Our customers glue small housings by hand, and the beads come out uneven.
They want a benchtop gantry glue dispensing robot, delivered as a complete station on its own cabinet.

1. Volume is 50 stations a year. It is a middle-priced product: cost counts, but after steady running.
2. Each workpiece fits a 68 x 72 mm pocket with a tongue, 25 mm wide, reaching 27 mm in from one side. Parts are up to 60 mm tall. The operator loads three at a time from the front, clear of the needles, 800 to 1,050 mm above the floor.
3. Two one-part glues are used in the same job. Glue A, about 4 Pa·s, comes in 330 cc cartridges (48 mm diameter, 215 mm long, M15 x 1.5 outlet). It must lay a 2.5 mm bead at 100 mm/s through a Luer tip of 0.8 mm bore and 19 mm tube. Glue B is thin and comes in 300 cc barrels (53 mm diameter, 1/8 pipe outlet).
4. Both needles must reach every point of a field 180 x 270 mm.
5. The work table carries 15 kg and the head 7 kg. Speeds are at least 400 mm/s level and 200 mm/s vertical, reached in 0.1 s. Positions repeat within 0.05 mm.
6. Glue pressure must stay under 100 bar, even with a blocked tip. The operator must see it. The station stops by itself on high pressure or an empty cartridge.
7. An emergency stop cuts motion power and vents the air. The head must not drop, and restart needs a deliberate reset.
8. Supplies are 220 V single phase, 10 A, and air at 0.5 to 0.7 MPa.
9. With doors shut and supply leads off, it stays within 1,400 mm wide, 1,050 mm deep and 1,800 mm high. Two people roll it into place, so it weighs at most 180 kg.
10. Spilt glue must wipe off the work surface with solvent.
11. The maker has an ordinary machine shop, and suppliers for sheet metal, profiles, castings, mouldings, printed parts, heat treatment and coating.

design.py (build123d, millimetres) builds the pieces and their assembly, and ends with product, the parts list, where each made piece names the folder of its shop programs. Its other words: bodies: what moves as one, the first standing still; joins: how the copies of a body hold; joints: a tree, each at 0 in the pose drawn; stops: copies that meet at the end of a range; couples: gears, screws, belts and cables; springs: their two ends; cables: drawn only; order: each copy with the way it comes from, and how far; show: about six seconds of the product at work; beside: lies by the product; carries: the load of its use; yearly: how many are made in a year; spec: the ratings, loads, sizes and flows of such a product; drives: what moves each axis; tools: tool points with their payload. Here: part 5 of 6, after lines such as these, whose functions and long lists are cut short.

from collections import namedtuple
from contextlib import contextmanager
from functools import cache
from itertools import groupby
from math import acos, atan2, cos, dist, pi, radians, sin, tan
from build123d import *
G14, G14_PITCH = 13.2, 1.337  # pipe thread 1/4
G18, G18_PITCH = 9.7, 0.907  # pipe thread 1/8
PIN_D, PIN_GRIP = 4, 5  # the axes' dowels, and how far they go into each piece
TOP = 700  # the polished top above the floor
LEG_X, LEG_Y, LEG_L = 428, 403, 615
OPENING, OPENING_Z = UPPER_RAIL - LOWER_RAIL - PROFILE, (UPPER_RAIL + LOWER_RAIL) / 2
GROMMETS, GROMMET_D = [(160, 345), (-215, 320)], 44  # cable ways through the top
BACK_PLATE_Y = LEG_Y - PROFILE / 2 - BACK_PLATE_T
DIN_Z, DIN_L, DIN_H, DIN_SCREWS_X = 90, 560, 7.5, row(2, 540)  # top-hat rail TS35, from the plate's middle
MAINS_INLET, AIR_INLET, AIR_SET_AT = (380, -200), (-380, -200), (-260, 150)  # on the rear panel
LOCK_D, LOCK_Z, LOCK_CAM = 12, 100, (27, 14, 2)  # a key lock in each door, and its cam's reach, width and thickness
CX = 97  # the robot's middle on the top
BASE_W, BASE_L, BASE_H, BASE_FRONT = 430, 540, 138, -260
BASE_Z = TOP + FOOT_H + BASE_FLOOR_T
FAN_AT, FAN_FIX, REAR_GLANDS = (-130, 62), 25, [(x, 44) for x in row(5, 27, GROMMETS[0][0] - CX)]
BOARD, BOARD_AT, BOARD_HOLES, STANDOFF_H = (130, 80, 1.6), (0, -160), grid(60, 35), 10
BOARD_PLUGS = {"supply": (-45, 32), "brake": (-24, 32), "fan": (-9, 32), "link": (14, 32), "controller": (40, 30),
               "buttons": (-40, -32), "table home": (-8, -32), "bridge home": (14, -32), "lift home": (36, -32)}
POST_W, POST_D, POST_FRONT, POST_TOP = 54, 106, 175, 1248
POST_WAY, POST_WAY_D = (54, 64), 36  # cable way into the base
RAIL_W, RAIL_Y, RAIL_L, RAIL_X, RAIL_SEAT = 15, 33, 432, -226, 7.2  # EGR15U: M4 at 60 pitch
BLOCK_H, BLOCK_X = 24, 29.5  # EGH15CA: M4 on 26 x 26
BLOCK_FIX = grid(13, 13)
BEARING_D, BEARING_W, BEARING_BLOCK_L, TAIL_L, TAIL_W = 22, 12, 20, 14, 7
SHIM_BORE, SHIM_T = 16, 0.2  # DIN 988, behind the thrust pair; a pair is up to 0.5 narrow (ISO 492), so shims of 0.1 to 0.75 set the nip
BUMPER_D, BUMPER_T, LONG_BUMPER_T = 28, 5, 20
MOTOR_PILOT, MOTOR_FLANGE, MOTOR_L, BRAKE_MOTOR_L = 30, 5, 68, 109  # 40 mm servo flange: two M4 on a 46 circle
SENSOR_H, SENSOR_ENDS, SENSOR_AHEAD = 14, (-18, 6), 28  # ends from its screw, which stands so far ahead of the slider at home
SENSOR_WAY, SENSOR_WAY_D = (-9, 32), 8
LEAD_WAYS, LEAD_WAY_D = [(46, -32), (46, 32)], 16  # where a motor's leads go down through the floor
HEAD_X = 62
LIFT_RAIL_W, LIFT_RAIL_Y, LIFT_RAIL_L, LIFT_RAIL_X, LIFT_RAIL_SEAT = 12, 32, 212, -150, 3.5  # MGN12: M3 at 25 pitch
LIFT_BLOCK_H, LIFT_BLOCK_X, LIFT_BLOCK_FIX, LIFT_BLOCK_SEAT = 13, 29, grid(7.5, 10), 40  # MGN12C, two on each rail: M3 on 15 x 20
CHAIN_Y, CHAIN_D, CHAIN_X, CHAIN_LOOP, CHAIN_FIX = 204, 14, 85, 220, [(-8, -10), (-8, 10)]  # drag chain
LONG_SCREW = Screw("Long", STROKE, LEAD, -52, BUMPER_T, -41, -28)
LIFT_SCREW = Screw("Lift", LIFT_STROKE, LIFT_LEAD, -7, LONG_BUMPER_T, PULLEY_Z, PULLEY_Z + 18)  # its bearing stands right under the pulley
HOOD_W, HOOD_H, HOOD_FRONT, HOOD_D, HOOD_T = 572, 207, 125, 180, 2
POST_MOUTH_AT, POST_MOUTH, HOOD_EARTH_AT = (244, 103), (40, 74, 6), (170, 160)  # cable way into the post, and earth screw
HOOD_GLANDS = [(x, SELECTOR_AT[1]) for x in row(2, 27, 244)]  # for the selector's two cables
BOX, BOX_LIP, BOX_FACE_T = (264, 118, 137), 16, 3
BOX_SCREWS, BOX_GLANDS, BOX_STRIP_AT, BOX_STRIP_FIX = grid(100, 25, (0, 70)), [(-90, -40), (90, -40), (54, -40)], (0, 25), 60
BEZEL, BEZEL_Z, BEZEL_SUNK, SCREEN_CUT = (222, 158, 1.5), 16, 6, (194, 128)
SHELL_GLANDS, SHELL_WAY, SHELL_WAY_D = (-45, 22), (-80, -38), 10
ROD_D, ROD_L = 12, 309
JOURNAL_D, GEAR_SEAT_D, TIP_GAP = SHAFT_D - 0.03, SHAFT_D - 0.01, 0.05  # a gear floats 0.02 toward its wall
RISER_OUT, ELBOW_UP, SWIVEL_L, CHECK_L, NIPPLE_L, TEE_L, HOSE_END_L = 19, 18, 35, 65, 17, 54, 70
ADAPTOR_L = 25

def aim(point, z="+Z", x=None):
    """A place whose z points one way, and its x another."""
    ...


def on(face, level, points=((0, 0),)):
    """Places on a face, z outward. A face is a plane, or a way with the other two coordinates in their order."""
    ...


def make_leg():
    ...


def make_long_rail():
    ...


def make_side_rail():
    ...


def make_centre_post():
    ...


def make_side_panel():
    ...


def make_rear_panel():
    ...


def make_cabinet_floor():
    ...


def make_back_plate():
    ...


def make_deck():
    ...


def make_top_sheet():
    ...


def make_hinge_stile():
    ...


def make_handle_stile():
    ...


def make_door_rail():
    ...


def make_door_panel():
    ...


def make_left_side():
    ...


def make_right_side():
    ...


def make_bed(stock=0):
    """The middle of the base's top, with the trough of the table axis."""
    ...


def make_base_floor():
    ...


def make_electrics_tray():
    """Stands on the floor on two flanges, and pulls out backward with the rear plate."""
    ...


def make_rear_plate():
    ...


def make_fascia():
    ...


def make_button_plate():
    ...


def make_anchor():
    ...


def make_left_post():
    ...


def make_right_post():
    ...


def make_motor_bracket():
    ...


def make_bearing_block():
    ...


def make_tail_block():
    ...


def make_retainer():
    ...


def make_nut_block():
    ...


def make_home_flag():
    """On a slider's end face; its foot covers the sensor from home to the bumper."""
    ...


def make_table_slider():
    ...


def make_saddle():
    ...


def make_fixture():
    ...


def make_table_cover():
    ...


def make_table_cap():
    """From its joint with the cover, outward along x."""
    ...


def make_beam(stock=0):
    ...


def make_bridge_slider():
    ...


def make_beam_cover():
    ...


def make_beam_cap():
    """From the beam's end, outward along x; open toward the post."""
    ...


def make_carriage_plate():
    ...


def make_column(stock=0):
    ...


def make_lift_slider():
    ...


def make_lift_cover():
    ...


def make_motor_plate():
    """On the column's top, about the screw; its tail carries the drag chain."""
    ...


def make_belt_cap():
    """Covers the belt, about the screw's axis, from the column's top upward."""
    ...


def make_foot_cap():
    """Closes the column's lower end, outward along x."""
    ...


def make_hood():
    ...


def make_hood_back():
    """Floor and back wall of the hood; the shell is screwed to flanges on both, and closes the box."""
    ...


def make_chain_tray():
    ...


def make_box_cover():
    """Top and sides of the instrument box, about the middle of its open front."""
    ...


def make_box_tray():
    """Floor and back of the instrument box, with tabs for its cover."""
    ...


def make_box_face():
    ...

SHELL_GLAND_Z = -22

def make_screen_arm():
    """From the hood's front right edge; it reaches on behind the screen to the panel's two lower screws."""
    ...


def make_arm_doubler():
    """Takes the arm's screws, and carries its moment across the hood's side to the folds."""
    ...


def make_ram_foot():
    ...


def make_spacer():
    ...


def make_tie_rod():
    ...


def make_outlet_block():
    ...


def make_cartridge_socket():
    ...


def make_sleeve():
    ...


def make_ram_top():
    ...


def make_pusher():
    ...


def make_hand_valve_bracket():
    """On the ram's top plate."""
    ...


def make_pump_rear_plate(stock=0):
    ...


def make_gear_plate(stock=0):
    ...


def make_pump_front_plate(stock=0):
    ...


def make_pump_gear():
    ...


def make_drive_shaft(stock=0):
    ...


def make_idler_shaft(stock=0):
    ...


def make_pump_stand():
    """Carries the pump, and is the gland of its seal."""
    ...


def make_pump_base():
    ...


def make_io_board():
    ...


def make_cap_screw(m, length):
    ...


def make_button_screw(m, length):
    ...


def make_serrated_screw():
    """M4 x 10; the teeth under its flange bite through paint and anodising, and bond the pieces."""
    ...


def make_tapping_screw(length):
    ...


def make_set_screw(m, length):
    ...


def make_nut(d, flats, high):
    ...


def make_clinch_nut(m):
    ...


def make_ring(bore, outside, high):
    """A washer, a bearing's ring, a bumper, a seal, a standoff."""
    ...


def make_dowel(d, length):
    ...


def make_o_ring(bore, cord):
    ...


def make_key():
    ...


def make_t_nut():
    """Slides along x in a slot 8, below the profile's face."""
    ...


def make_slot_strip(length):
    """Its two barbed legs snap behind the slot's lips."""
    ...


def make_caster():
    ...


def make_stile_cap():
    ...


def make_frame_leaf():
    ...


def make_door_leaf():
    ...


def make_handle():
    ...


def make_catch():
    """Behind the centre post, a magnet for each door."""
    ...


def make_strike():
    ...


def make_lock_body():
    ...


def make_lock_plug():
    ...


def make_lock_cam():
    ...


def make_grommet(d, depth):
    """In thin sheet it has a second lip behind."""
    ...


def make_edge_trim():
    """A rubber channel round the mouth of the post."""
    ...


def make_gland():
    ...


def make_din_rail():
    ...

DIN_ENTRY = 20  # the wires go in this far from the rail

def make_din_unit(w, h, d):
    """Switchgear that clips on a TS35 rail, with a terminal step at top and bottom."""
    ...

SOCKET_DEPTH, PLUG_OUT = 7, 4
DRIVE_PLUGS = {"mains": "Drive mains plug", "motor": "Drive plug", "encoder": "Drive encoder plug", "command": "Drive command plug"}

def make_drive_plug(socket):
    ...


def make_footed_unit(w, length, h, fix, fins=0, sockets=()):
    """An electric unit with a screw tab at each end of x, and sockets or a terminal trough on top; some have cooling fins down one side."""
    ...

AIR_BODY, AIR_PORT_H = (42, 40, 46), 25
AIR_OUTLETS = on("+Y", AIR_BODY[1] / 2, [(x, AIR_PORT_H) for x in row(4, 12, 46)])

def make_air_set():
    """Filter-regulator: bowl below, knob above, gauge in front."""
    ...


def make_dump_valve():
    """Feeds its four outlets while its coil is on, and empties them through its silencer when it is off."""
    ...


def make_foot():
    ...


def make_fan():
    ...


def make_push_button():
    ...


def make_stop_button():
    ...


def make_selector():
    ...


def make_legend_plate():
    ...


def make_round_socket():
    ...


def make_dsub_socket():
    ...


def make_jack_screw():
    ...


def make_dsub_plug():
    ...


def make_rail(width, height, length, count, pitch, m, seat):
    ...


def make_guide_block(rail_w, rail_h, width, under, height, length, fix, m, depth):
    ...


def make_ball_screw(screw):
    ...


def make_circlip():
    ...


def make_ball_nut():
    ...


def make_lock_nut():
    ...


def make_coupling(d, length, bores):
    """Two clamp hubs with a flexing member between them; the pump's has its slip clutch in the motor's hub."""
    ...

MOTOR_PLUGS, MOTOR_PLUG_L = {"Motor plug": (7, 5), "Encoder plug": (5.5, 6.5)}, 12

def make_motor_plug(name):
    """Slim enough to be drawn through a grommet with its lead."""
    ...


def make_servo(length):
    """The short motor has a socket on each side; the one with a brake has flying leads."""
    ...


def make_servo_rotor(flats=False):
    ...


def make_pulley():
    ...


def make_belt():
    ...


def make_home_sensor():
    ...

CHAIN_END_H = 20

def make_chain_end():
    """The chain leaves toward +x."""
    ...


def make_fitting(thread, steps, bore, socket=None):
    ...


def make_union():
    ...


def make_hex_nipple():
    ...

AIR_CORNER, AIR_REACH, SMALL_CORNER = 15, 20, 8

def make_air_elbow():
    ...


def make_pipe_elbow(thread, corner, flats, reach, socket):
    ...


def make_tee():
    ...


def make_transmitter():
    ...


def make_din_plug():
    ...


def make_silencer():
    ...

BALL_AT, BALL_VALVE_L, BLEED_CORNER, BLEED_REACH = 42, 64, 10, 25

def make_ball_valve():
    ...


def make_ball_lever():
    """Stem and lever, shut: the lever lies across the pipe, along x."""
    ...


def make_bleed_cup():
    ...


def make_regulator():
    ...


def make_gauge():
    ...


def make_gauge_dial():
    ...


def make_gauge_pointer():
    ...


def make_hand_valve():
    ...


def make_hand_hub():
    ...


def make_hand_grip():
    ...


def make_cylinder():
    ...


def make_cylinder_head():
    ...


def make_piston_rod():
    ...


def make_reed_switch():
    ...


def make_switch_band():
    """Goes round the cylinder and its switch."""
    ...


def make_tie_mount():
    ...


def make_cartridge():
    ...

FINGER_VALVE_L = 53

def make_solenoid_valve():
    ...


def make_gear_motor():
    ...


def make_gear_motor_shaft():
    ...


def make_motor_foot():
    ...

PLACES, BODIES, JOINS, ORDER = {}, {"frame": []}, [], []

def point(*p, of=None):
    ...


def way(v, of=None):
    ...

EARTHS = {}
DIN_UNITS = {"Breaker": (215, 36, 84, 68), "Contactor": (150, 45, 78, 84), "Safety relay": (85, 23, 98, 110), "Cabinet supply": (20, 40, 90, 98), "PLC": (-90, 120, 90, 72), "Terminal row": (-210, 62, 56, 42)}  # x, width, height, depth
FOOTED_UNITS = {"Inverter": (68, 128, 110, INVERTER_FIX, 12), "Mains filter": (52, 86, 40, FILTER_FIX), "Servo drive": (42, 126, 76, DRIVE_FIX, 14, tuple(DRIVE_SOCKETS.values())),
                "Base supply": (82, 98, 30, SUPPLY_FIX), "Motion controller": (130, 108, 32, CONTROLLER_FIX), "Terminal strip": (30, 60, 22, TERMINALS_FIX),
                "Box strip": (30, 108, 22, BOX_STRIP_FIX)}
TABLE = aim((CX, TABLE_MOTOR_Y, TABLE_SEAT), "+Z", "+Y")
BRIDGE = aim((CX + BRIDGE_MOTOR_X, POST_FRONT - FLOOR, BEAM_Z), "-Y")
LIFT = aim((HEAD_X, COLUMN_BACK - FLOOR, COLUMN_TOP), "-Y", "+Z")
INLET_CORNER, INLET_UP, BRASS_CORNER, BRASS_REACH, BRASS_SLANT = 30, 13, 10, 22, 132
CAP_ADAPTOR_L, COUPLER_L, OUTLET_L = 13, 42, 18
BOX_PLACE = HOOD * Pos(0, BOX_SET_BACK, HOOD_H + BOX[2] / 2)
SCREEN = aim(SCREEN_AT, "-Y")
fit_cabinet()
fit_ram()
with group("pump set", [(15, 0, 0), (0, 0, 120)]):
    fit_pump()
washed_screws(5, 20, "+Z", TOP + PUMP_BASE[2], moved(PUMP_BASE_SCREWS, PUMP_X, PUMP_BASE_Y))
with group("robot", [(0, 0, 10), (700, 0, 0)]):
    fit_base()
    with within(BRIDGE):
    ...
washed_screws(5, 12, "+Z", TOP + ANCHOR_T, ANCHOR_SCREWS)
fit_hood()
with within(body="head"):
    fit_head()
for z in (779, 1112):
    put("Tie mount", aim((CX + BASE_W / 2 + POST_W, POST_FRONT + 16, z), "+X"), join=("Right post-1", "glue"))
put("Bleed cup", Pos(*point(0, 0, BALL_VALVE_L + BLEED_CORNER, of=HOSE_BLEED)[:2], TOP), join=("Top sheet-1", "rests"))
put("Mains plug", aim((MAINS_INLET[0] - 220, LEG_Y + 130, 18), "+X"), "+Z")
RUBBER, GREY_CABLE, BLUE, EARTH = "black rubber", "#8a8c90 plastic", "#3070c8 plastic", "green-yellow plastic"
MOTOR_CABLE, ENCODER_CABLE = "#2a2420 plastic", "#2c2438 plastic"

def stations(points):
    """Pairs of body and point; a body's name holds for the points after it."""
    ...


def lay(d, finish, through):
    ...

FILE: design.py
def dressed(d, *points):
    """Straight runs from corner to corner, with bends of 3.3 diameters."""
    found = stations(points)
    ways = [(b - a).normalized() for (_, a), (_, b) in zip(found, found[1:])]
    through = [(*found[0], ways[0])]
    for (body, corner), before, after in zip(found[1:], ways, ways[1:]):
        radius, half = 3.3 * d, radians(before.get_angle(after)) / 2
        if half > 0.03:
            crown = corner + (after - before).normalized() * radius * (1 / cos(half) - 1)
            through += [(body, corner - before * radius * tan(half), before), (body, crown, before + after), (body, corner + after * radius * tan(half), after)]
    return through + [(*found[-1], ways[-1])]


def hanging(*points):
    """A free curve through its points, straight at both ends."""
    found = stations(points)
    ways = [(b - a).normalized() for (_, a), (_, b) in zip(found, found[1:])]
    tangents = [ways[0], ways[0], *[a + b for a, b in zip(ways[1:-2], ways[2:-1])], ways[-1], ways[-1]]
    return [(*station, v) for station, v in zip(found, tangents)]


def run(d, finish, *points):
    lay(d, finish, dressed(d, *points))


def hang(d, finish, *points):
    lay(d, finish, hanging(*points))

def tie(body, centre, along, r):
    ring = Plane(centre, z_dir=along)
    spokes = [ring.x_dir, ring.y_dir, -ring.x_dir, -ring.y_dir, ring.x_dir]
    lay(2, "white plastic", [(body, ring.origin + spoke * r, ring.z_dir.cross(spoke)) for spoke in spokes])


def leave(place, out=20):
    """The first two points of a cable that leaves along a place's z."""
    return [point(0, 0, 0, of=place), point(0, 0, out, of=place)]


def enter(place, out=20):
    return leave(place, out)[::-1]


def port(name, k, at, toward):
    """A place on the kth copy of a piece."""
    return PLACES[name][k] * aim(at, toward)


def link(d, finish, start, end, level, axis=2):
    """From one terminal out to a level, across, and back to another."""
    a, b = list(start.position), list(end.position)
    run(d, finish, a, a[:axis] + [level] + a[axis + 1:], b[:axis] + [level] + b[axis + 1:], b)


def din(name, side, across=0):
    """A terminal on top (1) or underneath (-1) of a unit on the rail."""
    return port(name, 0, (across, side * DIN_UNITS[name][2] / 2, DIN_ENTRY), (0, side, 0))


def terminal(name, along):
    """A terminal in the trough on a footed unit's top."""
    w, _, h = FOOTED_UNITS[name][:3]
    return port(name, 0, (along, 10 - w / 2, h - 3), "+Z")


def drive_plug(drive, name):
    return PLACES[DRIVE_PLUGS[name]][drive] * Pos(0, 0, PLUG_OUT)


def board_plug(name):
    return PLACES["IO board"][0] * Pos(*BOARD_PLUGS[name], BOARD[2])


def at_level(place, z):
    """Straight up or down from a place."""
    return (place.position.X, place.position.Y, z)


def elbow_mouth(k):
    return port("Air elbow", k, (AIR_REACH, 0, AIR_CORNER), "+X")


def off_lug(name, degrees, out=20):
    """The first two points of an earth wire; wires that share a screw are drawn to one lug."""
    return [point(r, 0, z, of=EARTHS[name] * Rot(0, 0, degrees)) for r, z in ((4.5, 0.5), (out, 6))]


def wire_cabinet():
    """All."""
    x, z, y = MAINS_INLET[0], OPENING_Z + MAINS_INLET[1], BACK_PLATE_Y - DIN_H - DIN_ENTRY
    inlet, lug = din("Breaker", 1, 6), EARTHS["mains"]
    run(8, RUBBER, point(0, 0, 60, of=PLACES["Mains plug"][0]), (x, LEG_Y + 130, 18), (x, LEG_Y + 90, z), (x, y, z), (x, y, 580), at_level(inlet, 580), inlet.position)
    run(3, EARTH, point(3, 0, 0, of=inlet), (inlet.position.X + 3, y, 566), (x - 14, y, 566), (x - 14, y, 420), point(30, 0, 3, of=lug), point(4.5, 0, 0.5, of=lug))
    below, mains_in = din("Breaker", -1), terminal("Mains filter", 20)
    run(6, GREY_CABLE, below.position, at_level(below, 400), (mains_in.position.X, 305, 350), *enter(mains_in, 39))
    mains_out, bus = terminal("Mains filter", -20), din("Terminal row", 1, -20)
    run(6, GREY_CABLE, *leave(mains_out, 70), (mains_out.position.X, 274, 590), *up_to_selector(0, 1))
    run(6, GREY_CABLE, bus.position, at_level(bus, 600), (100, y, 600), *up_to_selector(1, 3))
    link(5, GREY_CABLE, din("Terminal row", 1, 20), din("Contactor", 1, -10), 575)
    link(5, GREY_CABLE, din("Terminal row", 1, 10), din("Cabinet supply", 1), 560)
    link(4, BLUE, din("Cabinet supply", -1, 10), din("Safety relay", -1, -5), 422)
    link(4, BLUE, din("Cabinet supply", -1, -10), din("PLC", -1, 50), 422)
    link(4, BLUE, din("Safety relay", -1, 5), din("Contactor", -1, -15), 415)
    link(4, BLUE, din("Safety relay", -1, 0), din("Contactor", -1, 15), 405)
    link(4, BLUE, din("Safety relay", 1, -8), din("PLC", 1, 55), 567)
    cut_off = din("Safety relay", -1, -9)
    run(4, BLUE, cut_off.position, at_level(cut_off, 400), *enter(port("Dump valve", 0, (0, 15, 63), "+Y"), 40))
    switched, feed = din("Contactor", -1), terminal("Inverter", 40)
    run(6, GREY_CABLE, switched.position, at_level(switched, 385), (120, 240, 370), *enter(feed, 36))
    speed, analogue = terminal("Inverter", 20), din("PLC", -1, -30)
    run(4, GREY_CABLE, *leave(speed, 22), (analogue.position.X, 300, 395), at_level(analogue, 420), analogue.position)
    x, z = AIR_INLET[0], OPENING_Z + AIR_INLET[1]
    side = lambda name, s: port(name, 0, (s * AIR_BODY[0] / 2, 0, AIR_PORT_H), (s, 0, 0))
    shop, clean, supply = side("Air set", -1), side("Air set", 1), side("Dump valve", -1)
    run(8, BLUE, shop.position + (60, 90, 0), *enter(shop, 60))
    run(8, BLUE, *leave(clean, clean.position.X - x), (x, LEG_Y + 60, z + 100), (x, LEG_Y + 60, z), (x, supply.position.Y, z), (-110, supply.position.Y, z), *enter(supply, 60))


def up_to_selector(k, lane):
    """Through the top, up behind the right post, and through the hood to a side of the selector."""
    x, (u, z), end = CX + BASE_W / 2 + 22 + 7 * k, HOOD_GLANDS[k], port("Power selector", 0, (10 * k - 5, 0, -44), "-Z")
    in_gland = [(CX + u, y, POST_TOP + z) for y in (352, 260)]
    return [down(0, lane, 640), down(0, lane, 711), (x, 345 + 35 * k, 711), (x, 312, 850), (x, 312, 1290), (CX + u, 352, 1360), *in_gland, *enter(end, 35)]


def down(grommet, lane, z):
    """A point under or over a grommet, in one of the lanes round its middle."""
    x, y = GROMMETS[grommet]
    return (x + 11 * cos(radians(45 * lane)), y + 11 * sin(radians(45 * lane)), z)


def wire_base():
    """All. The fascia's leads lie in loops and the cabinet's hang slack under the top, so that the tray comes out with them plugged."""
    deck, low = BASE_Z + 116, BASE_Z + 66
    glands = [(CX + x, BASE_Z + z) for x, z in REAR_GLANDS]
    through = lambda k, *ys, aside=0: [(glands[k][0] + aside, y, glands[k][1]) for y in ys]
    power, strip = din("Contactor", 1, 10), terminal("Terminal strip", 18)
    run(8, GREY_CABLE, power.position, at_level(power, 610), (*GROMMETS[0], 660), *through(2, GROMMETS[0][1], 248), (strip.position.X + 20, 215, low + 8), at_level(strip, low + 8), strip.position)
    power, strip = din("Terminal row", 1, 0), terminal("Terminal strip", -21)
    run(5, GREY_CABLE, power.position, at_level(power, 588), (100, 337, 588), down(0, 5, 640), down(0, 5, 712), *through(1, 332, 245), at_level(strip, low - 8), strip.position)
    for k in range(3):
        start, end = terminal("Terminal strip", 9 - 7 * k), drive_plug(k, "mains")
        run(5, GREY_CABLE, start.position, at_level(start, low + 18), (end.position.X, 135, deck - 12), at_level(end, deck - 12), end.position)
        start, end = terminal("Motion controller", 35 - 10 * k), drive_plug(k, "command")
        run(5, GREY_CABLE, start.position, at_level(start, low + 8 - 6 * k), (end.position.X - 10, -80 - 6 * k, deck - 11), at_level(end, deck - 11), end.position)
    link(4, GREY_CABLE, terminal("Terminal strip", -16), terminal("Base supply", 30), low)
    link(4, BLUE, terminal("Base supply", -20), terminal("Motion controller", -35), low)
    link(4, BLUE, terminal("Base supply", -30), board_plug("supply"), low + 6)
    link(5, GREY_CABLE, terminal("Motion controller", -5), board_plug("controller"), low - 6)
    fan = port("Fan", 0, (30, 0, 10), "+X")
    run(4, BLUE, *leave(fan, 25), (30, 60, low), at_level(board_plug("fan"), low), board_plug("fan").position)
    plc = din("PLC", 1, 45)
    run(6, GREY_CABLE, plc.position, at_level(plc, 600), down(0, 4, 630), down(0, 4, 712), *through(0, 332, 100), at_level(board_plug("link"), glands[0][1]), board_plug("link").position)
    stop, reset = port("Stop button", 0, (0, 0, -44), "-Z"), port("Red button", 0, (0, 4, -30), "-Z")
    for d, finish, relay, lane, aside, x, end in ((5, "#c8b020 plastic", 0, 0, 1.6, 298, enter(stop, 40)), (3, BLUE, 8, 6, -2.6, 293, enter(reset, 60))):
        start = din("Safety relay", 1, relay)
        loop = [(x, y, z) for y, z in ((140, 810), (-190, 810), (-190, 775), (60, 775), (60, 740), (-200, 740))]
        run(d, finish, start.position, at_level(start, 585), down(0, lane, 640), down(0, lane, 712), *through(3, 332, 230, aside=aside), *loop, *end)
    for k, colour in enumerate(("Yellow", "Green", "Red")):
        for side, end in ((-3, board_plug("buttons") * Pos(2.5 * k - 3.75)), (3, board_plug("buttons") * Pos(3.75))):
            loop = [(end.position.X, y, z) for y, z in ((-230, 802), (60, 802), (60, 778))]
            run(1.5, BLUE, *leave(port(colour + " button", 0, (side, 0, -30), "-Z"), 12), *loop, at_level(end, 778), end.position)
    run(4, EARTH, *off_lug("to base", 90, 40), (300, 360, 600), down(0, 7, 650), down(0, 7, 706), *through(4, 322, 250), *off_lug("base", 90)[::-1])
    run(3, EARTH, *off_lug("base", 0), *[(287, y, z) for y, z in ((130, 745), (0, 745), (0, 768), (240, 762))], *off_lug("frame", 90)[::-1])
    for k, start in enumerate((port("D-sub socket", 0, (0, 0, -14), "-Z"), port("D-sub socket", 1, (0, 0, -14), "-Z"), port("Round socket", 0, (0, 0, -22), "-Z"))):
        end = terminal("Motion controller", -13 - 6 * k)
        loop = [(end.position.X, y, z) for y, z in ((-205, 815), (185, 815), (185, 783))]
        run(4, GREY_CABLE, *leave(start, 62), *loop, at_level(end, 783), end.position)


def wire_axes():
    """Power and encoder leads to the drives, the brake and the home sensors to the board."""
    deck = BASE_Z + 116
    for k, (finish, socket) in enumerate(((MOTOR_CABLE, "motor"), (ENCODER_CABLE, "encoder"))):
        plugs = [place * Pos(0, 0, MOTOR_PLUG_L) for place in PLACES[list(MOTOR_PLUGS)[k]]]
        under = leave(plugs[0], 42 + 8 * k)
        end = drive_plug(0, socket)
        run(4, finish, *under, (end.position.X + 5 - 10 * k, 185, 800), (end.position.X, 110, deck + 3 - 6 * k), at_level(end, deck + 3 - 6 * k), end.position)
        lane = (POST_FRONT + 22 + 8 * k, -8 + 16 * k)
        behind = leave(plugs[1], lane[0] - plugs[1].position.Y)
        end = drive_plug(1, socket)
        run(4, finish, *behind, *down_post(behind[-1][0], lane[0], -9, lane[1] * 0.6, end, deck + 3 - 6 * k))
    start = port("Home sensor", 0, (SENSOR_ENDS[1], 0, 4), "+X")
    end = board_plug("table home")
    run(2, RUBBER, *leave(start, 12), point(LEAD_WAYS[1][0] - 4, LEAD_WAYS[1][1] + 3, 4, of=TABLE), point(LEAD_WAYS[1][0] - 4, LEAD_WAYS[1][1] + 3, -50, of=TABLE), at_level(end, 798), end.position)
    start, hole_at = port("Home sensor", 1, (SENSOR_ENDS[1], 0, 4), "+X"), (LEAD_WAYS[1][0] - 4, LEAD_WAYS[1][1] + 3)
    behind = point(*hole_at, -46, of=BRIDGE)
    run(2, RUBBER, *leave(start, 12), point(*hole_at, 4, of=BRIDGE), behind, *down_post(behind[0], behind[1], -2, 12, board_plug("bridge home"), 800))
    upper, lower = PLACES["Chain end"]
    mouth = lambda place, v, x: point(x, v, CHAIN_END_H / 2, of=place)
    chain = lambda v: dressed(13, "carriage", mouth(upper, -v, 22), mouth(upper, -v, CHAIN_LOOP - HEAD_X), "frame", mouth(lower, v, CHAIN_LOOP - CHAIN_X), mouth(lower, v, 22))
    lay(CHAIN_D, "black plastic", chain(0))
    motor_back = lambda u, z: leave(port("Brake motor", 0, (u, 20, z), "+Y"), 22)
    sensor = port("Home sensor", 2, (SENSOR_ENDS[1], 0, 4), "+X")
    leads = [(4, MOTOR_CABLE, motor_back(-4, -50), drive_plug(2, "motor"), deck + 3), (4, ENCODER_CABLE, motor_back(4, -80), drive_plug(2, "encoder"), deck - 3),
             (4, BLUE, motor_back(0, -66), board_plug("brake"), 794), (2, RUBBER, [sensor.position, *[point(*SENSOR_WAY, z, of=LIFT) for z in (4, -70)]], board_plug("lift home"), 806)]
    for k, (d, finish, start, end, level) in enumerate(leads):
        v, y, x = 3 * k - 4.5, CHAIN_Y + 40 + 5 * k, CX + BASE_W / 2 + 26
        moving = dressed(d, "carriage", *start, (HEAD_X - 40, CHAIN_Y + v - 20, 1325), mouth(upper, -v, -40), mouth(upper, -v, 20))
        fixed = dressed(d, mouth(lower, v, 20), mouth(lower, v, -20), (CHAIN_X - 50, CHAIN_Y + v, POST_TOP + 22), (CHAIN_X - 50, y, POST_TOP + 22), (CHAIN_X, y, POST_TOP + 8),
                        (x - 50, y, POST_TOP + 8), (x, y, POST_TOP + 22), *down_post(x, y, 3 + 3 * (k % 2), 6 * k - 9, end, level))
        lay(d, finish, moving + chain(v) + fixed)


def post_foot(x, y, dy, dz):
    """Down the right post to the way through its foot."""
    way_y, way_z = POST_FRONT + POST_WAY[0] + dy, BASE_Z + POST_WAY[1] + dz
    return [(x, y, way_z + 110), (x, way_y, way_z + 50), (x, way_y, way_z)]


def down_post(x, y, dy, dz, end, level):
    """On from the post's foot to a terminal in the base."""
    foot, wall = post_foot(x, y, dy, dz), CX + BASE_W / 2
    _, way_y, way_z = foot[-1]
    if level > way_z + 25:
        onward = [(wall - 35, way_y, way_z), (end.position.X, 135, level)]
    else:
        onward = [(wall - 170, way_y, way_z), (wall - 186, 100, level)]
    return [*foot, *onward, at_level(end, level), end.position]


def wire_earths():
    """From the back plate to the deck and the pump motor, and from the base's right side up the post to the hood."""
    run(3, EARTH, *off_lug("to deck", 90, 40), (318, 340, 600), (290, 300, 660), *off_lug("deck", 0)[::-1])
    run(3, EARTH, *off_lug("to pump motor", 90, 40), (292, 300, 560), (250, 235, 590), (-180, 235, 600), down(1, 7, 640), down(1, 7, 722), (-178, 280, 722), (-178, 120, 722), *off_lug("pump motor", 55)[::-1])
    x, y = CX + POST_MOUTH_AT[0], HOOD_FRONT + POST_MOUTH_AT[1]
    run(3, EARTH, *off_lug("hood", -30), (x, y, POST_TOP + 26), *post_foot(x, y, -4, -11), (280, 225, 777), (280, 255, 810), *off_lug("frame", -90)[::-1])


def wire_instruments():
    gland = lambda k, *ys: [point(BOX_GLANDS[k][0], BOX[1] + y, BOX_GLANDS[k][1], of=BOX_PLACE) for y in ys]
    strip = lambda along: terminal("Box strip", along)
    plc, right = din("PLC", 1, 25), CX + BASE_W / 2 + POST_W
    run(8, RUBBER, plc.position, at_level(plc, 612), down(0, 2, 645), down(0, 2, 712), (right - 16, 362, 712), (right - 16, 312, 850), (right - 16, 312, 1340), (right + 22, 312, 1420), (right + 22, 312, 1484),
        (right - 60, 300, 1484), *gland(1, 52, -62), *enter(strip(30), 44))
    for along in (7, -5, -18, -30):  # the multicore fans out in pairs: the meter's supply, its current loop, and the two solenoids
        for finish, aside in (("#7a4a28 plastic", Pos(0, -1)), (BLUE, Pos(0, 1))):
            link(1.5, finish, strip(30) * aside, strip(along) * aside, strip(30).position.Y - 12 + along / 5, axis=1)
    for k, along in enumerate((-5, 7)):
        start, z = port("Pressure indicator", 0, (-20 - 10 * k, 0, -75), "-Z"), 1572 + 7 * k
        run(4, GREY_CABLE, *leave(start, 20), (start.position.X, 222, z), (start.position.X + 10, 180 - 6 * k, z), *enter(strip(along), 47 + 6 * k))
    keypad, (inside, outside) = port("Keypad", 0, (0, 0, -12), "-Z"), gland(2, -73, 63)
    run(4, GREY_CABLE, *leave(keypad, inside[1] - keypad.position.Y), inside, outside, (*outside[:2], 1275), (-133, outside[1], 1275), (-133, outside[1], 900), down(1, 5, 760), down(1, 5, 620),
        (-225, 240, 480), *enter(terminal("Inverter", 0), 34))
    for k in (0, 1):
        coil = port("Solenoid valve", k, (35, 0, 24), "+X")
        inside, outside = (Vector(p) + (4 * k - 2, 0, 0) for p in gland(0, -26, 110))
        run(4, RUBBER, *leave(coil, 18), coil.position + (30, 0, -18), coil.position + (30, 14, 60), outside, inside, at_level(strip(12 * k - 30) * Pos(0, 0, 18), inside.Z), *enter(strip(12 * k - 30), 18))
    under_screen = [SCREEN * place for place in on("-Y", BEZEL_Z - (SCREEN_CUT[1] - 1) / 2, [(x, SHELL_GLAND_Z) for x in SHELL_GLANDS])]
    back = SCREEN * aim((*SHELL_WAY, BEZEL[2] - BEZEL_SUNK - 36), "-Z")
    hang(6, RUBBER, *leave(port("D-sub plug", 0, (0, 0, 46), "+Z"), 8), (106, -398, 728), (173, -398, 720), (254, -370, 730), (309, -305, 746), (326, -240, 748), (327, -100, 735),
         (336, 60, 738), (362, 140, 742), (right + 9, 180, 790), (right + 9, 188, 950), (right + 9, 190, 1100), (right + 26, 190, 1190), (right + 26, 186, 1275), (right + 50, 165, 1311),
         (455, 160, 1313), *enter(back, 30))
    hang(6, RUBBER, *leave(under_screen[0], 95), (524, 85, 1135), (512, 90, 1024), (506, 90, 925), (503, 90, 800), (513, 90, 735), (541, 90, 712), (570, 90, 738), (580, 90, 800),
         (580, 90, 911), (582, 85, 1081), *enter(under_screen[1], 105))
    cap = port("Round socket", 0, (0, 0, 30), "+Z")
    hang(2, "nickel", *leave(cap, 1), cap.position + (0, -7, -6), cap.position + (-1, -7, -24), cap.position + (-1, -7, -30))


def wire_supply_side():
    """Transmitter, reed switch and pump motor, and the air for the ram."""
    air = [PLACES["Dump valve"][0] * place for place in AIR_OUTLETS]
    below = lambda lane, end, out: [down(1, lane, 712), down(1, lane, 640), *enter(end, out)]
    over_motor = lambda dz: [(-314, 66, 822 + dz), (-272, 100, 866 + dz), (-222, 122, 872 + dz), (-191, 180, 826 + dz), (-189, 245, 780 + dz), (-200, 300, 756 + dz)]
    hang(5, RUBBER, *leave(port("Transmitter plug", 0, (54, 0, 14), "+X"), 16), (-208, -46, 1098), (-247, -55, 1125), (-319, -68, 1099), (-346, -76, 1015), (-347, -74, 930), (-347, -70, 840),
         (-336, -35, 806), (-326, 20, 803), *over_motor(8), *below(0, din("PLC", 1, -10), 45))
    rod_side = lambda dx: [(-349 + dx, -97, 1111), (-351 + dx, -93, 1042), (-351 + dx, -92, 950), (-351 + dx, -90, 865), (-345 + dx, -58, 812), (-337 + dx, 10, 794)]
    hang(6, RUBBER, *leave(elbow_mouth(4), 10), (-312, -122, 1154), *rod_side(0), *over_motor(0), down(1, 6, 712), down(1, 6, 640), (-100, 240, 540), (40, 240, 420), *enter(air[0], 45))
    hang(4, "#d8d4c4 plastic", *leave(port("Reed switch", 0, (27, 0, 4), "+Z"), 8), (-420, -119, 1246), (-422, -105, 1264), (-418, -90, 1246), (-406, -82, 1214), (-380, -76, 1192), (-350, -70, 1165), (-343, -80, 1135),
         *rod_side(5), *over_motor(-5), *below(4, din("PLC", 1, -25), 45))
    tie("frame", (-337, -36, 804), (5, 58, -16), 9)
    motor = terminal("Inverter", -40)
    hang(8, RUBBER, *leave(port("Gear motor", 0, (17, 50, -128), "+X"), 8), (-190, 162, 830), (-183, 205, 778), (-186, 285, 768), (*GROMMETS[1], 716), (*GROMMETS[1], 640), (-215, 215, 540), (-190, 190, 300), *enter(motor, 25))
    hang(6, RUBBER, *leave(elbow_mouth(3), 3), (-344, -178, 1242), (-354, -142, 1262), (-365, -112, 1315), (-371, -101, 1390), *enter(elbow_mouth(1), 12))
    hang(6, RUBBER, *leave(elbow_mouth(2), 6), (-326, -182, 1143), (-312, -145, 1152), (-326, -98, 1156), *enter(elbow_mouth(0), 8))
    for k, end in enumerate(PLACES["Solenoid valve"]):
        end *= aim((-17, 11, 14), "+Y")
        x = end.position.X - 32 if way("+Z", end)[0] < 0 else end.position.X + 32
        run(6, RUBBER, *leave(air[1 + k], 70 - 10 * k), (40, 246 - 8 * k, 440), (-150, 246 - 8 * k, 590), down(1, 1 + k, 630), down(1, 1 + k, 780), (-150 + 7 * k, 319, 900), (-150 + 7 * k, 319, 1230),
            (x, 319, 1300), (x, *list(end.position)[1:]), end.position)
    return air[3]


def pipe_head(air):
    """Glue hose with its drain tube, and the five air tubes that swing over the hood to the head."""
    drain = port("Bleed elbow", 1, (BLEED_REACH, 0, BLEED_CORNER), "+X")
    run(6, "clear", drain.position, at_level(drain, TOP + 12))
    hose_ends = [leave(port("Hose end", k, (0, 0, HOSE_END_L), "+Z")) for k in (0, 1)]
    hang(13, "#b4aea4 steel", *hose_ends[0], (-234, -112, 1270), (-210, -102, 1343), (-171, -93, 1379), "carriage", (-126, -85, 1387), (-70, -75, 1367),
         "head", (-20, -65, 1310), (5, -58, 1240), *hose_ends[1][::-1])
    arch = [(-128, 340, 1478), (-166, 262, 1503), (-186, 175, 1499), (-171, 110, 1469), "carriage", (-118, 50, 1436), "head", (-52, 12, 1385), (-17, -4, 1324), (5, -10, 1280)]
    lanes = [Vector(4.5 * cos(radians(a)), 5.2 * sin(radians(a)), 2.6 * cos(radians(a))) for a in range(0, 360, 72)]
    bundle = lambda k: [p if isinstance(p, str) else Vector(p) + lanes[k] for p in arch]
    for body, centre, along in (("frame", (-186, 175, 1499), (0, -75, -17)), ("carriage", (-118, 50, 1436), (60, -49, -42)), ("head", (5, -10, 1280), (26, -5, -45))):
        tie(body, centre, along, 9.5)
    tie("head", (37, -13, 1233), (25, -6, -40), 10.5)
    small = lambda k: enter(port("Small elbow", k, (17, 0, SMALL_CORNER), "+X"), 2)
    tails = [[(34, -14, 1236), (57, -22, 1185), (54, -24, 1160)], [(36, -20, 1232), (56, -24, 1200), (55, -31, 1176)], [(34, -8, 1230), (68, -16, 1190)], [(40, -12, 1232), (72, -20, 1206)]]
    for k, tail in enumerate(tails):
        start = port("Solenoid valve", k // 2, (-8 - 18 * (k % 2), 0, 40), "+Z")
        hang(6, "clear" if k % 2 else RUBBER, *leave(start, 6), start.position + (-30, 36, 30), *bundle(k), *tail, *small(k))
    rising = dressed(6, *leave(air, 40), (90, 226, 420), (-150, 226, 590), down(1, 3, 630), down(1, 3, 770), (-160, 322, 900), (-160, 322, 1150))
    lay(6, RUBBER, rising + hanging((-160, 322, 1160), (-160, 322, 1200), (-112, 380, 1400), *bundle(4), (36, -8, 1232), (73, -6, 1214), (101, -12, 1245), *enter(elbow_mouth(5), 25)))
    hang(6, "clear", "head", *leave(port("Quick coupler", 0, (0, 0, COUPLER_L), "+Z"), 8), (85, -26, 1586), (133, -26, 1608), (185, -26, 1585), (212, -25, 1522),
         (213, -24, 1470), *enter(port("Finger valve", 0, (0, 0, FINGER_VALVE_L), "+Z"), 8))
    hang(6, "#dfe4f0 plastic", "head", *leave(port("Tube nipple", 0, (0, 0, OUTLET_L), "+Z"), 8), (60, -33, 1180), (70, -40, 1133), *enter(port("Brass elbow", 0, (BRASS_REACH, 0, BRASS_CORNER), "+X"), 5))


wire_cabinet()
wire_base()
wire_axes()
wire_earths()
wire_instruments()
pipe_head(wire_supply_side())


if __name__ == "__main__":
    assembly = Compound(children=[
        *[at * make_leg() for at in PLACES["Leg"]],  # Leg
        *[at * make_side_rail() for at in PLACES["Side rail"]],  # Side rail
        *[at * make_button_screw(8, 20) for at in PLACES["Button screw M8x20"]],  # Button screw M8x20
        *[at * make_side_panel() for at in PLACES["Side panel"]],  # Side panel
        *[at * make_t_nut() for at in PLACES["T-nut"]],  # T-nut
        *[at * make_long_rail() for at in PLACES["Long rail"]],  # Long rail
        *[at * make_rear_panel() for at in PLACES["Rear panel"]],  # Rear panel
        *[at * make_gland() for at in PLACES["Cable gland"]],  # Cable gland
        *[at * make_nut(16, 20, 4) for at in PLACES["Gland nut"]],  # Gland nut
        *[at * make_centre_post() for at in PLACES["Centre post"]],  # Centre post
        *[at * make_slot_strip(141) for at in PLACES["Slot strip 141"]],  # Slot strip 141
        *[at * make_slot_strip(272) for at in PLACES["Slot strip 272"]],  # Slot strip 272
        *[at * make_slot_strip(106) for at in PLACES["Slot strip 106"]],  # Slot strip 106
        *[at * make_slot_strip(816) for at in PLACES["Slot strip 816"]],  # Slot strip 816
        *[at * make_slot_strip(500) for at in PLACES["Slot strip 500"]],  # Slot strip 500
        *[at * make_catch() for at in PLACES["Door catch"]],  # Door catch
        *[at * make_button_screw(5, 16) for at in PLACES["Button screw M5x16"]],  # Button screw M5x16
        *[at * make_back_plate() for at in PLACES["Back plate"]],  # Back plate
        *[at * make_clinch_nut(4) for at in PLACES["Clinch nut M4"]],  # Clinch nut M4
        *[at * make_din_rail() for at in PLACES["DIN rail"]],  # DIN rail
        *[at * make_button_screw(4, 6) for at in PLACES["Button screw M4x6"]],  # Button screw M4x6
        *[at * make_din_unit(*DIN_UNITS["Breaker"][1:]) for at in PLACES["Breaker"]],  # Breaker
        *[at * make_din_unit(*DIN_UNITS["Contactor"][1:]) for at in PLACES["Contactor"]],  # Contactor
        *[at * make_din_unit(*DIN_UNITS["Safety relay"][1:]) for at in PLACES["Safety relay"]],  # Safety relay
        *[at * make_din_unit(*DIN_UNITS["Cabinet supply"][1:]) for at in PLACES["Cabinet supply"]],  # Cabinet supply
        *[at * make_din_unit(*DIN_UNITS["PLC"][1:]) for at in PLACES["PLC"]],  # PLC
        *[at * make_din_unit(*DIN_UNITS["Terminal row"][1:]) for at in PLACES["Terminal row"]],  # Terminal row
        *[at * make_footed_unit(*FOOTED_UNITS["Inverter"]) for at in PLACES["Inverter"]],  # Inverter
        *[at * make_footed_unit(*FOOTED_UNITS["Mains filter"]) for at in PLACES["Mains filter"]],  # Mains filter
        *[at * make_air_set() for at in PLACES["Air set"]],  # Air set
        *[at * make_dump_valve() for at in PLACES["Dump valve"]],  # Dump valve
        *[at * make_ring(4.3, 8, 0.5) for at in PLACES["Toothed washer"]],  # Toothed washer
        *[at * make_ring(4.3, 9, 1) for at in PLACES["Earth lug"]],  # Earth lug
        *[at * make_button_screw(5, 12) for at in PLACES["Button screw M5x12"]],  # Button screw M5x12
        *[at * make_cabinet_floor() for at in PLACES["Cabinet floor"]],  # Cabinet floor
        *[at * make_caster() for at in PLACES["Caster"]],  # Caster
        *[at * make_deck() for at in PLACES["Deck"]],  # Deck
        *[at * make_top_sheet() for at in PLACES["Top sheet"]],  # Top sheet
        *[at * make_grommet(44, 7.5) for at in PLACES["Grommet 44x7.5"]],  # Grommet 44x7.5
        *[at * make_door_panel() for at in PLACES["Door panel"]],  # Door panel
        *[at * make_door_rail() for at in PLACES["Door rail"]],  # Door rail
        *[at * make_hinge_stile() for at in PLACES["Hinge stile"]],  # Hinge stile
        *[at * make_cap_screw(5, 35) for at in PLACES["Cap screw M5x35"]],  # Cap screw M5x35
        *[at * make_stile_cap() for at in PLACES["Stile cap"]],  # Stile cap
        *[at * make_handle_stile() for at in PLACES["Handle stile"]],  # Handle stile
        *[at * make_handle() for at in PLACES["Door handle"]],  # Door handle
        *[at * make_strike() for at in PLACES["Door strike"]],  # Door strike
        *[at * make_lock_body() for at in PLACES["Lock body"]],  # Lock body
        *[at * make_lock_plug() for at in PLACES["Lock plug"]],  # Lock plug
        *[at * make_nut(LOCK_D, 16, 3) for at in PLACES["Lock ring nut"]],  # Lock ring nut
        *[at * make_lock_cam() for at in PLACES["Lock cam"]],  # Lock cam
        *[at * make_frame_leaf() for at in PLACES["Frame leaf"]],  # Frame leaf
        *[at * make_door_leaf() for at in PLACES["Door leaf"]],  # Door leaf
        *[at * make_ram_foot() for at in PLACES["Ram foot"]],  # Ram foot
        *[at * make_spacer() for at in PLACES["Spacer"]],  # Spacer
        *[at * make_cap_screw(5, 20) for at in PLACES["Cap screw M5x20"]],  # Cap screw M5x20
        *[at * make_ring(5.3, 10, 1) for at in PLACES["Washer M5"]],  # Washer M5
        *[at * make_cap_screw(5, 30) for at in PLACES["Cap screw M5x30"]],  # Cap screw M5x30
        *[at * make_outlet_block() for at in PLACES["Outlet block"]],  # Outlet block
        *[at * make_o_ring(10, 2) for at in PLACES["O-ring 10x2"]],  # O-ring 10x2
        *[at * make_cartridge_socket() for at in PLACES["Cartridge socket"]],  # Cartridge socket
        *[at * make_cap_screw(4, 12) for at in PLACES["Cap screw M4x12"]],  # Cap screw M4x12
        *[at * make_tie_rod() for at in PLACES["Tie rod"]],  # Tie rod
        *[at * make_ring(ROD_D, ROD_D + 2, 3) for at in PLACES["Cable tie"]],  # Cable tie
        *[at * make_cap_screw(6, 25) for at in PLACES["Cap screw M6x25"]],  # Cap screw M6x25
        *[at * make_cartridge() for at in PLACES["Cartridge"]],  # Cartridge
        *[at * make_sleeve() for at in PLACES["Sleeve"]],  # Sleeve
        *[at * make_ball_valve() for at in PLACES["Bleed valve"]],  # Bleed valve
        *[at * make_ball_lever() for at in PLACES["Bleed lever"]],  # Bleed lever
        *[at * make_pipe_elbow(G14, BLEED_CORNER, 12, BLEED_REACH, 6) for at in PLACES["Bleed elbow"]],  # Bleed elbow
        *[at * make_bleed_cup() for at in PLACES["Bleed cup"]],  # Bleed cup
        *[at * make_ram_top() for at in PLACES["Ram top"]],  # Ram top
        *[at * make_cylinder() for at in PLACES["Cylinder"]],  # Cylinder
        *[at * make_cylinder_head() for at in PLACES["Cylinder head"]],  # Cylinder head
        *[at * make_piston_rod() for at in PLACES["Piston rod"]],  # Piston rod
        *[at * make_pusher() for at in PLACES["Pusher"]],  # Pusher
        *[at * make_fitting(G18, ((6, -14),), 4) for at in PLACES["Elbow stud"]],  # Elbow stud
        *[at * make_air_elbow() for at in PLACES["Air elbow"]],  # Air elbow
        *[at * make_reed_switch() for at in PLACES["Reed switch"]],  # Reed switch
        *[at * make_switch_band() for at in PLACES["Switch band"]],  # Switch band
        *[at * make_ring(44, 46, 4) for at in PLACES["Tube tie"]],  # Tube tie
        *[at * make_cap_screw(6, 16) for at in PLACES["Cap screw M6x16"]],  # Cap screw M6x16
        *[at * make_hand_valve_bracket() for at in PLACES["Hand valve bracket"]],  # Hand valve bracket
        *[at * make_hand_valve() for at in PLACES["Hand valve"]],  # Hand valve
        *[at * make_hand_hub() for at in PLACES["Hand valve hub"]],  # Hand valve hub
        *[at * make_dowel(7, 72) for at in PLACES["Hand lever"]],  # Hand lever
        *[at * make_hand_grip() for at in PLACES["Hand grip"]],  # Hand grip
        *[at * make_cap_screw(5, 10) for at in PLACES["Cap screw M5x10"]],  # Cap screw M5x10
        *[at * make_silencer() for at in PLACES["Silencer"]],  # Silencer
        *[at * make_hex_nipple() for at in PLACES["Hex nipple"]],  # Hex nipple
        *[at * make_regulator() for at in PLACES["Regulator"]],  # Regulator
        *[at * make_ring(30, 37, 6) for at in PLACES["Regulator nut"]],  # Regulator nut
        *[at * make_gauge() for at in PLACES["Gauge"]],  # Gauge
        *[at * make_gauge_dial() for at in PLACES["Gauge dial"]],  # Gauge dial
        *[at * make_gauge_pointer() for at in PLACES["Gauge pointer"]],  # Gauge pointer
        *[at * make_cap_screw(5, 12) for at in PLACES["Cap screw M5x12"]],  # Cap screw M5x12
        *[at * make_pump_base() for at in PLACES["Pump base"]],  # Pump base
        *[at * make_pump_rear_plate() for at in PLACES["Pump rear plate"]],  # Pump rear plate
        *[at * make_ring(JOURNAL_D, 16.2, 5) for at in PLACES["Shaft seal"]],  # Shaft seal
        *[at * make_dowel(4, 40) for at in PLACES["Dowel 4x40"]],  # Dowel 4x40
        *[at * make_gear_plate() for at in PLACES["Gear plate"]],  # Gear plate
        *[at * make_drive_shaft() for at in PLACES["Drive shaft"]],  # Drive shaft
        *[at * make_key() for at in PLACES["Key"]],  # Key
        *[at * make_pump_gear() for at in PLACES["Pump gear"]],  # Pump gear
        *[at * make_idler_shaft() for at in PLACES["Idler shaft"]],  # Idler shaft
        *[at * make_pump_front_plate() for at in PLACES["Pump front plate"]],  # Pump front plate
        *[at * make_cap_screw(4, 35) for at in PLACES["Cap screw M4x35"]],  # Cap screw M4x35
        *[at * make_pump_stand() for at in PLACES["Pump stand"]],  # Pump stand
        *[at * make_cap_screw(4, 20) for at in PLACES["Cap screw M4x20"]],  # Cap screw M4x20
        *[at * make_ring(6.4, 12, 1.6) for at in PLACES["Washer M6"]],  # Washer M6
        *[at * make_cap_screw(6, 20) for at in PLACES["Cap screw M6x20"]],  # Cap screw M6x20
        *[at * make_motor_foot() for at in PLACES["Motor foot"]],  # Motor foot
        *[at * make_button_screw(4, 8) for at in PLACES["Button screw M4x8"]],  # Button screw M4x8
        *[at * make_gear_motor() for at in PLACES["Gear motor"]],  # Gear motor
        *[at * make_gear_motor_shaft() for at in PLACES["Gear motor shaft"]],  # Gear motor shaft
        *[at * make_button_screw(6, 20) for at in PLACES["Button screw M6x20"]],  # Button screw M6x20
        *[at * make_coupling(40, 66, (15, JOURNAL_D)) for at in PLACES["Pump coupling"]],  # Pump coupling
        *[at * make_cap_screw(5, 16) for at in PLACES["Cap screw M5x16"]],  # Cap screw M5x16
        *[at * make_fitting(G14, ((4, 15), (17, -22), (ADAPTOR_L - 21, 18)), 8, G14) for at in PLACES["Brass adaptor"]],  # Brass adaptor
        *[at * make_union() for at in PLACES["Union"]],  # Union
        *[at * make_pipe_elbow(G14, RISER_OUT, 18, ELBOW_UP, G14) for at in PLACES["Pipe elbow"]],  # Pipe elbow
        *[at * make_fitting(G14, ((12, -20), (8, 19), (2, 14), (SWIVEL_L - 22, -17)), 7, G14) for at in PLACES["Swivel"]],  # Swivel
        *[at * make_fitting(G14, ((4, 14), (17, -18), (26, 18), (CHECK_L - 47, -18)), 7, G14) for at in PLACES["Check valve"]],  # Check valve
        *[at * make_fitting(G14, ((4, 14), (NIPPLE_L - 4, -17)), 7, G14) for at in PLACES["Pipe nipple"]],  # Pipe nipple
        *[at * make_tee() for at in PLACES["Tee"]],  # Tee
        *[at * make_fitting(G14, ((12, -19), (10, 19), (2, 14), (7, -19), (HOSE_END_L - 31, 18)), 6) for at in PLACES["Hose end"]],  # Hose end
        *[at * make_transmitter() for at in PLACES["Pressure transmitter"]],  # Pressure transmitter

        *[at * make_din_plug() for at in PLACES["Transmitter plug"]],  # Transmitter plug
        *[at * make_bed() for at in PLACES["Bed"]],  # Bed
        *[at * make_grommet(16, 8) for at in PLACES["Grommet 16x8"]],  # Grommet 16x8
        *[at * make_rail(RAIL_W, 12.5, RAIL_L, 7, 60, 4, RAIL_SEAT) for at in PLACES["Rail"]],  # Rail
        *[at * make_cap_screw(4, 16) for at in PLACES["Cap screw M4x16"]],  # Cap screw M4x16
        *[at * make_guide_block(RAIL_W, 12.5, 34, 4.5, BLOCK_H, 57, tuple(BLOCK_FIX), 4, 6) for at in PLACES["Guide block"]],  # Guide block
        *[at * make_dowel(PIN_D, 2 * PIN_GRIP) for at in PLACES["Dowel 4x10"]],  # Dowel 4x10
        *[at * make_ball_screw(LONG_SCREW) for at in PLACES["Long ball screw"]],  # Long ball screw
        *[at * make_ball_nut() for at in PLACES["Long ball nut"]],  # Long ball nut
        *[at * make_nut_block() for at in PLACES["Nut block"]],  # Nut block
        *[at * make_bearing_block() for at in PLACES["Bearing block"]],  # Bearing block
        *[at * make_ring(14, BUMPER_D, BUMPER_T) for at in PLACES["Bumper"]],  # Bumper
        *[at * make_ring(SHIM_BORE, BEARING_D - 0.1, SHIM_T) for at in PLACES["Thrust shim"]],  # Thrust shim
        *[at * make_ring(15.2, BEARING_D, BEARING_W) for at in PLACES["Thrust outer ring"]],  # Thrust outer ring
        *[at * make_ring(10, 15, BEARING_W) for at in PLACES["Thrust inner ring"]],  # Thrust inner ring
        *[at * make_retainer() for at in PLACES["Retainer"]],  # Retainer
        *[at * make_cap_screw(3, 8) for at in PLACES["Cap screw M3x8"]],  # Cap screw M3x8
        *[at * make_lock_nut() for at in PLACES["Lock nut"]],  # Lock nut
        *[at * make_tail_block() for at in PLACES["Tail block"]],  # Tail block
        *[at * make_ring(12.7, BEARING_D, TAIL_W) for at in PLACES["Tail outer ring"]],  # Tail outer ring
        *[at * make_ring(8, 12.5, TAIL_W) for at in PLACES["Tail inner ring"]],  # Tail inner ring
        *[at * make_circlip() for at in PLACES["Circlip"]],  # Circlip
        *[at * make_cap_screw(4, 10) for at in PLACES["Cap screw M4x10"]],  # Cap screw M4x10
        *[at * make_table_slider() for at in PLACES["Table slider"]],  # Table slider
        *[at * make_home_flag() for at in PLACES["Home flag"]],  # Home flag
        *[at * make_button_screw(3, 6) for at in PLACES["Button screw M3x6"]],  # Button screw M3x6
        *[at * make_motor_bracket() for at in PLACES["Motor bracket"]],  # Motor bracket
        *[at * make_servo(MOTOR_L) for at in PLACES["Servo motor"]],  # Servo motor
        *[at * make_servo_rotor() for at in PLACES["Servo rotor"]],  # Servo rotor
        *[at * make_coupling(25, 28, (8, 8)) for at in PLACES["Coupling"]],  # Coupling
        *[at * make_motor_plug("Motor plug") for at in PLACES["Motor plug"]],  # Motor plug
        *[at * make_motor_plug("Encoder plug") for at in PLACES["Encoder plug"]],  # Encoder plug
        *[at * make_home_sensor() for at in PLACES["Home sensor"]],  # Home sensor
        *[at * make_cap_screw(3, 20) for at in PLACES["Cap screw M3x20"]],  # Cap screw M3x20
        *[at * make_table_cap() for at in PLACES["Table cap"]],  # Table cap
        *[at * make_tapping_screw(16) for at in PLACES["Tapping screw 3.5x16"]],  # Tapping screw 3.5x16
        *[at * make_table_cover() for at in PLACES["Table cover"]],  # Table cover
        *[at * make_tapping_screw(9.5) for at in PLACES["Tapping screw 3.5x9.5"]],  # Tapping screw 3.5x9.5
        *[at * make_saddle() for at in PLACES["Saddle"]],  # Saddle
        *[at * make_dowel(5, 14) for at in PLACES["Dowel 5x14"]],  # Dowel 5x14
        *[at * make_fixture() for at in PLACES["Fixture"]],  # Fixture
        *[at * make_left_side() for at in PLACES["Left side"]],  # Left side
        *[at * make_dowel(5, 12) for at in PLACES["Dowel 5x12"]],  # Dowel 5x12
        *[at * make_left_post() for at in PLACES["Left post"]],  # Left post
        *[at * make_cap_screw(6, 12) for at in PLACES["Cap screw M6x12"]],  # Cap screw M6x12
        *[at * make_right_side() for at in PLACES["Right side"]],  # Right side
        *[at * make_right_post() for at in PLACES["Right post"]],  # Right post
        *[at * make_grommet(36, 13) for at in PLACES["Grommet 36x13"]],  # Grommet 36x13
        *[at * make_fascia() for at in PLACES["Fascia"]],  # Fascia
        *[at * make_button_plate() for at in PLACES["Button plate"]],  # Button plate
        *[at * make_push_button() for at in PLACES["Yellow button"]],  # Yellow button
        *[at * make_ring(16, 21, 5) for at in PLACES["Button nut"]],  # Button nut
        *[at * make_push_button() for at in PLACES["Green button"]],  # Green button
        *[at * make_push_button() for at in PLACES["Red button"]],  # Red button
        *[at * make_button_screw(3, 8) for at in PLACES["Button screw M3x8"]],  # Button screw M3x8
        *[at * make_ring(22.3, 40, 0.8) for at in PLACES["Stop disc"]],  # Stop disc
        *[at * make_stop_button() for at in PLACES["Stop button"]],  # Stop button
        *[at * make_ring(22, 28, 6) for at in PLACES["Panel nut"]],  # Panel nut
        *[at * make_round_socket() for at in PLACES["Round socket"]],  # Round socket
        *[at * make_dsub_socket() for at in PLACES["D-sub socket"]],  # D-sub socket
        *[at * make_jack_screw() for at in PLACES["Jack screw"]],  # Jack screw
        *[at * make_dsub_plug() for at in PLACES["D-sub plug"]],  # D-sub plug
        *[at * make_base_floor() for at in PLACES["Base floor"]],  # Base floor
        *[at * make_clinch_nut(5) for at in PLACES["Clinch nut M5"]],  # Clinch nut M5
        *[at * make_serrated_screw() for at in PLACES["Serrated screw M4x10"]],  # Serrated screw M4x10
        *[at * make_electrics_tray() for at in PLACES["Electrics tray"]],  # Electrics tray
        *[at * make_ring(3, 4.2, STANDOFF_H) for at in PLACES["Standoff"]],  # Standoff
        *[at * make_io_board() for at in PLACES["IO board"]],  # IO board
        *[at * make_footed_unit(*FOOTED_UNITS["Servo drive"]) for at in PLACES["Servo drive"]],  # Servo drive
        *[at * make_drive_plug("motor") for at in PLACES["Drive plug"]],  # Drive plug
        *[at * make_drive_plug("mains") for at in PLACES["Drive mains plug"]],  # Drive mains plug
        *[at * make_drive_plug("encoder") for at in PLACES["Drive encoder plug"]],  # Drive encoder plug
        *[at * make_drive_plug("command") for at in PLACES["Drive command plug"]],  # Drive command plug
        *[at * make_footed_unit(*FOOTED_UNITS["Base supply"]) for at in PLACES["Base supply"]],  # Base supply
        *[at * make_footed_unit(*FOOTED_UNITS["Motion controller"]) for at in PLACES["Motion controller"]],  # Motion controller
        *[at * make_footed_unit(*FOOTED_UNITS["Terminal strip"]) for at in PLACES["Terminal strip"]],  # Terminal strip
        *[at * make_foot() for at in PLACES["Foot"]],  # Foot
        *[at * make_rear_plate() for at in PLACES["Rear plate"]],  # Rear plate
        *[at * make_fan() for at in PLACES["Fan"]],  # Fan
        *[at * make_button_screw(4, 30) for at in PLACES["Button screw M4x30"]],  # Button screw M4x30
        *[at * make_nut(4, 7, 3.2) for at in PLACES["Nut M4"]],  # Nut M4
        *[at * make_anchor() for at in PLACES["Anchor"]],  # Anchor
        *[at * make_button_screw(5, 8) for at in PLACES["Button screw M5x8"]],  # Button screw M5x8
        *[at * make_beam() for at in PLACES["Beam"]],  # Beam
        *[at * make_bridge_slider() for at in PLACES["Bridge slider"]],  # Bridge slider
        *[at * make_beam_cap() for at in PLACES["Beam cap"]],  # Beam cap
        *[at * make_beam_cover() for at in PLACES["Beam cover"]],  # Beam cover
        *[at * make_column() for at in PLACES["Column"]],  # Column
        *[at * make_grommet(8, 8) for at in PLACES["Grommet 8x8"]],  # Grommet 8x8
        *[at * make_rail(LIFT_RAIL_W, 8, LIFT_RAIL_L, 9, 25, 3, LIFT_RAIL_SEAT) for at in PLACES["Lift rail"]],  # Lift rail
        *[at * make_cap_screw(3, 10) for at in PLACES["Cap screw M3x10"]],  # Cap screw M3x10
        *[at * make_guide_block(LIFT_RAIL_W, 8, 27, 3, LIFT_BLOCK_H, 35, tuple(LIFT_BLOCK_FIX), 3, 3.5) for at in PLACES["Lift block"]],  # Lift block
        *[at * make_ball_screw(LIFT_SCREW) for at in PLACES["Lift ball screw"]],  # Lift ball screw
        *[at * make_ball_nut() for at in PLACES["Lift ball nut"]],  # Lift ball nut
        *[at * make_ring(14, BUMPER_D, LONG_BUMPER_T) for at in PLACES["Long bumper"]],  # Long bumper
        *[at * make_lift_slider() for at in PLACES["Lift slider"]],  # Lift slider
        *[at * make_cap_screw(3, 30) for at in PLACES["Cap screw M3x30"]],  # Cap screw M3x30
        *[at * make_foot_cap() for at in PLACES["Foot cap"]],  # Foot cap
        *[at * make_motor_plate() for at in PLACES["Motor plate"]],  # Motor plate
        *[at * make_servo(BRAKE_MOTOR_L) for at in PLACES["Brake motor"]],  # Brake motor
        *[at * make_servo_rotor(flats=True) for at in PLACES["Brake motor rotor"]],  # Brake motor rotor
        *[at * make_ring(4.3, 9, 0.8) for at in PLACES["Washer M4"]],  # Washer M4
        *[at * make_chain_end() for at in PLACES["Chain end"]],  # Chain end
        *[at * make_pulley() for at in PLACES["Pulley"]],  # Pulley
        *[at * make_set_screw(3, 4) for at in PLACES["Set screw M3x4"]],  # Set screw M3x4
        *[at * make_belt() for at in PLACES["Belt"]],  # Belt
        *[at * make_belt_cap() for at in PLACES["Belt cap"]],  # Belt cap
        *[at * make_lift_cover() for at in PLACES["Lift cover"]],  # Lift cover
        *[at * make_carriage_plate() for at in PLACES["Carriage plate"]],  # Carriage plate
        *[at * make_hood_back() for at in PLACES["Hood back"]],  # Hood back
        *[at * make_edge_trim() for at in PLACES["Edge trim"]],  # Edge trim
        *[at * make_chain_tray() for at in PLACES["Chain tray"]],  # Chain tray
        *[at * make_solenoid_valve() for at in PLACES["Solenoid valve"]],  # Solenoid valve
        *[at * make_hood() for at in PLACES["Hood"]],  # Hood
        *[at * make_legend_plate() for at in PLACES["Legend plate"]],  # Legend plate
        *[at * make_selector() for at in PLACES["Power selector"]],  # Power selector
        *[at * make_box_tray() for at in PLACES["Box tray"]],  # Box tray
        *[at * make_footed_unit(*FOOTED_UNITS["Box strip"]) for at in PLACES["Box strip"]],  # Box strip
        *[at * make_box_cover() for at in PLACES["Box cover"]],  # Box cover
        *[at * make_screen_arm() for at in PLACES["Screen arm"]],  # Screen arm
        *[at * make_tie_mount() for at in PLACES["Tie mount"]],  # Tie mount
        *[at * make_arm_doubler() for at in PLACES["Arm doubler"]],  # Arm doubler
        *[at * make_box_face() for at in PLACES["Box face"]],  # Box face
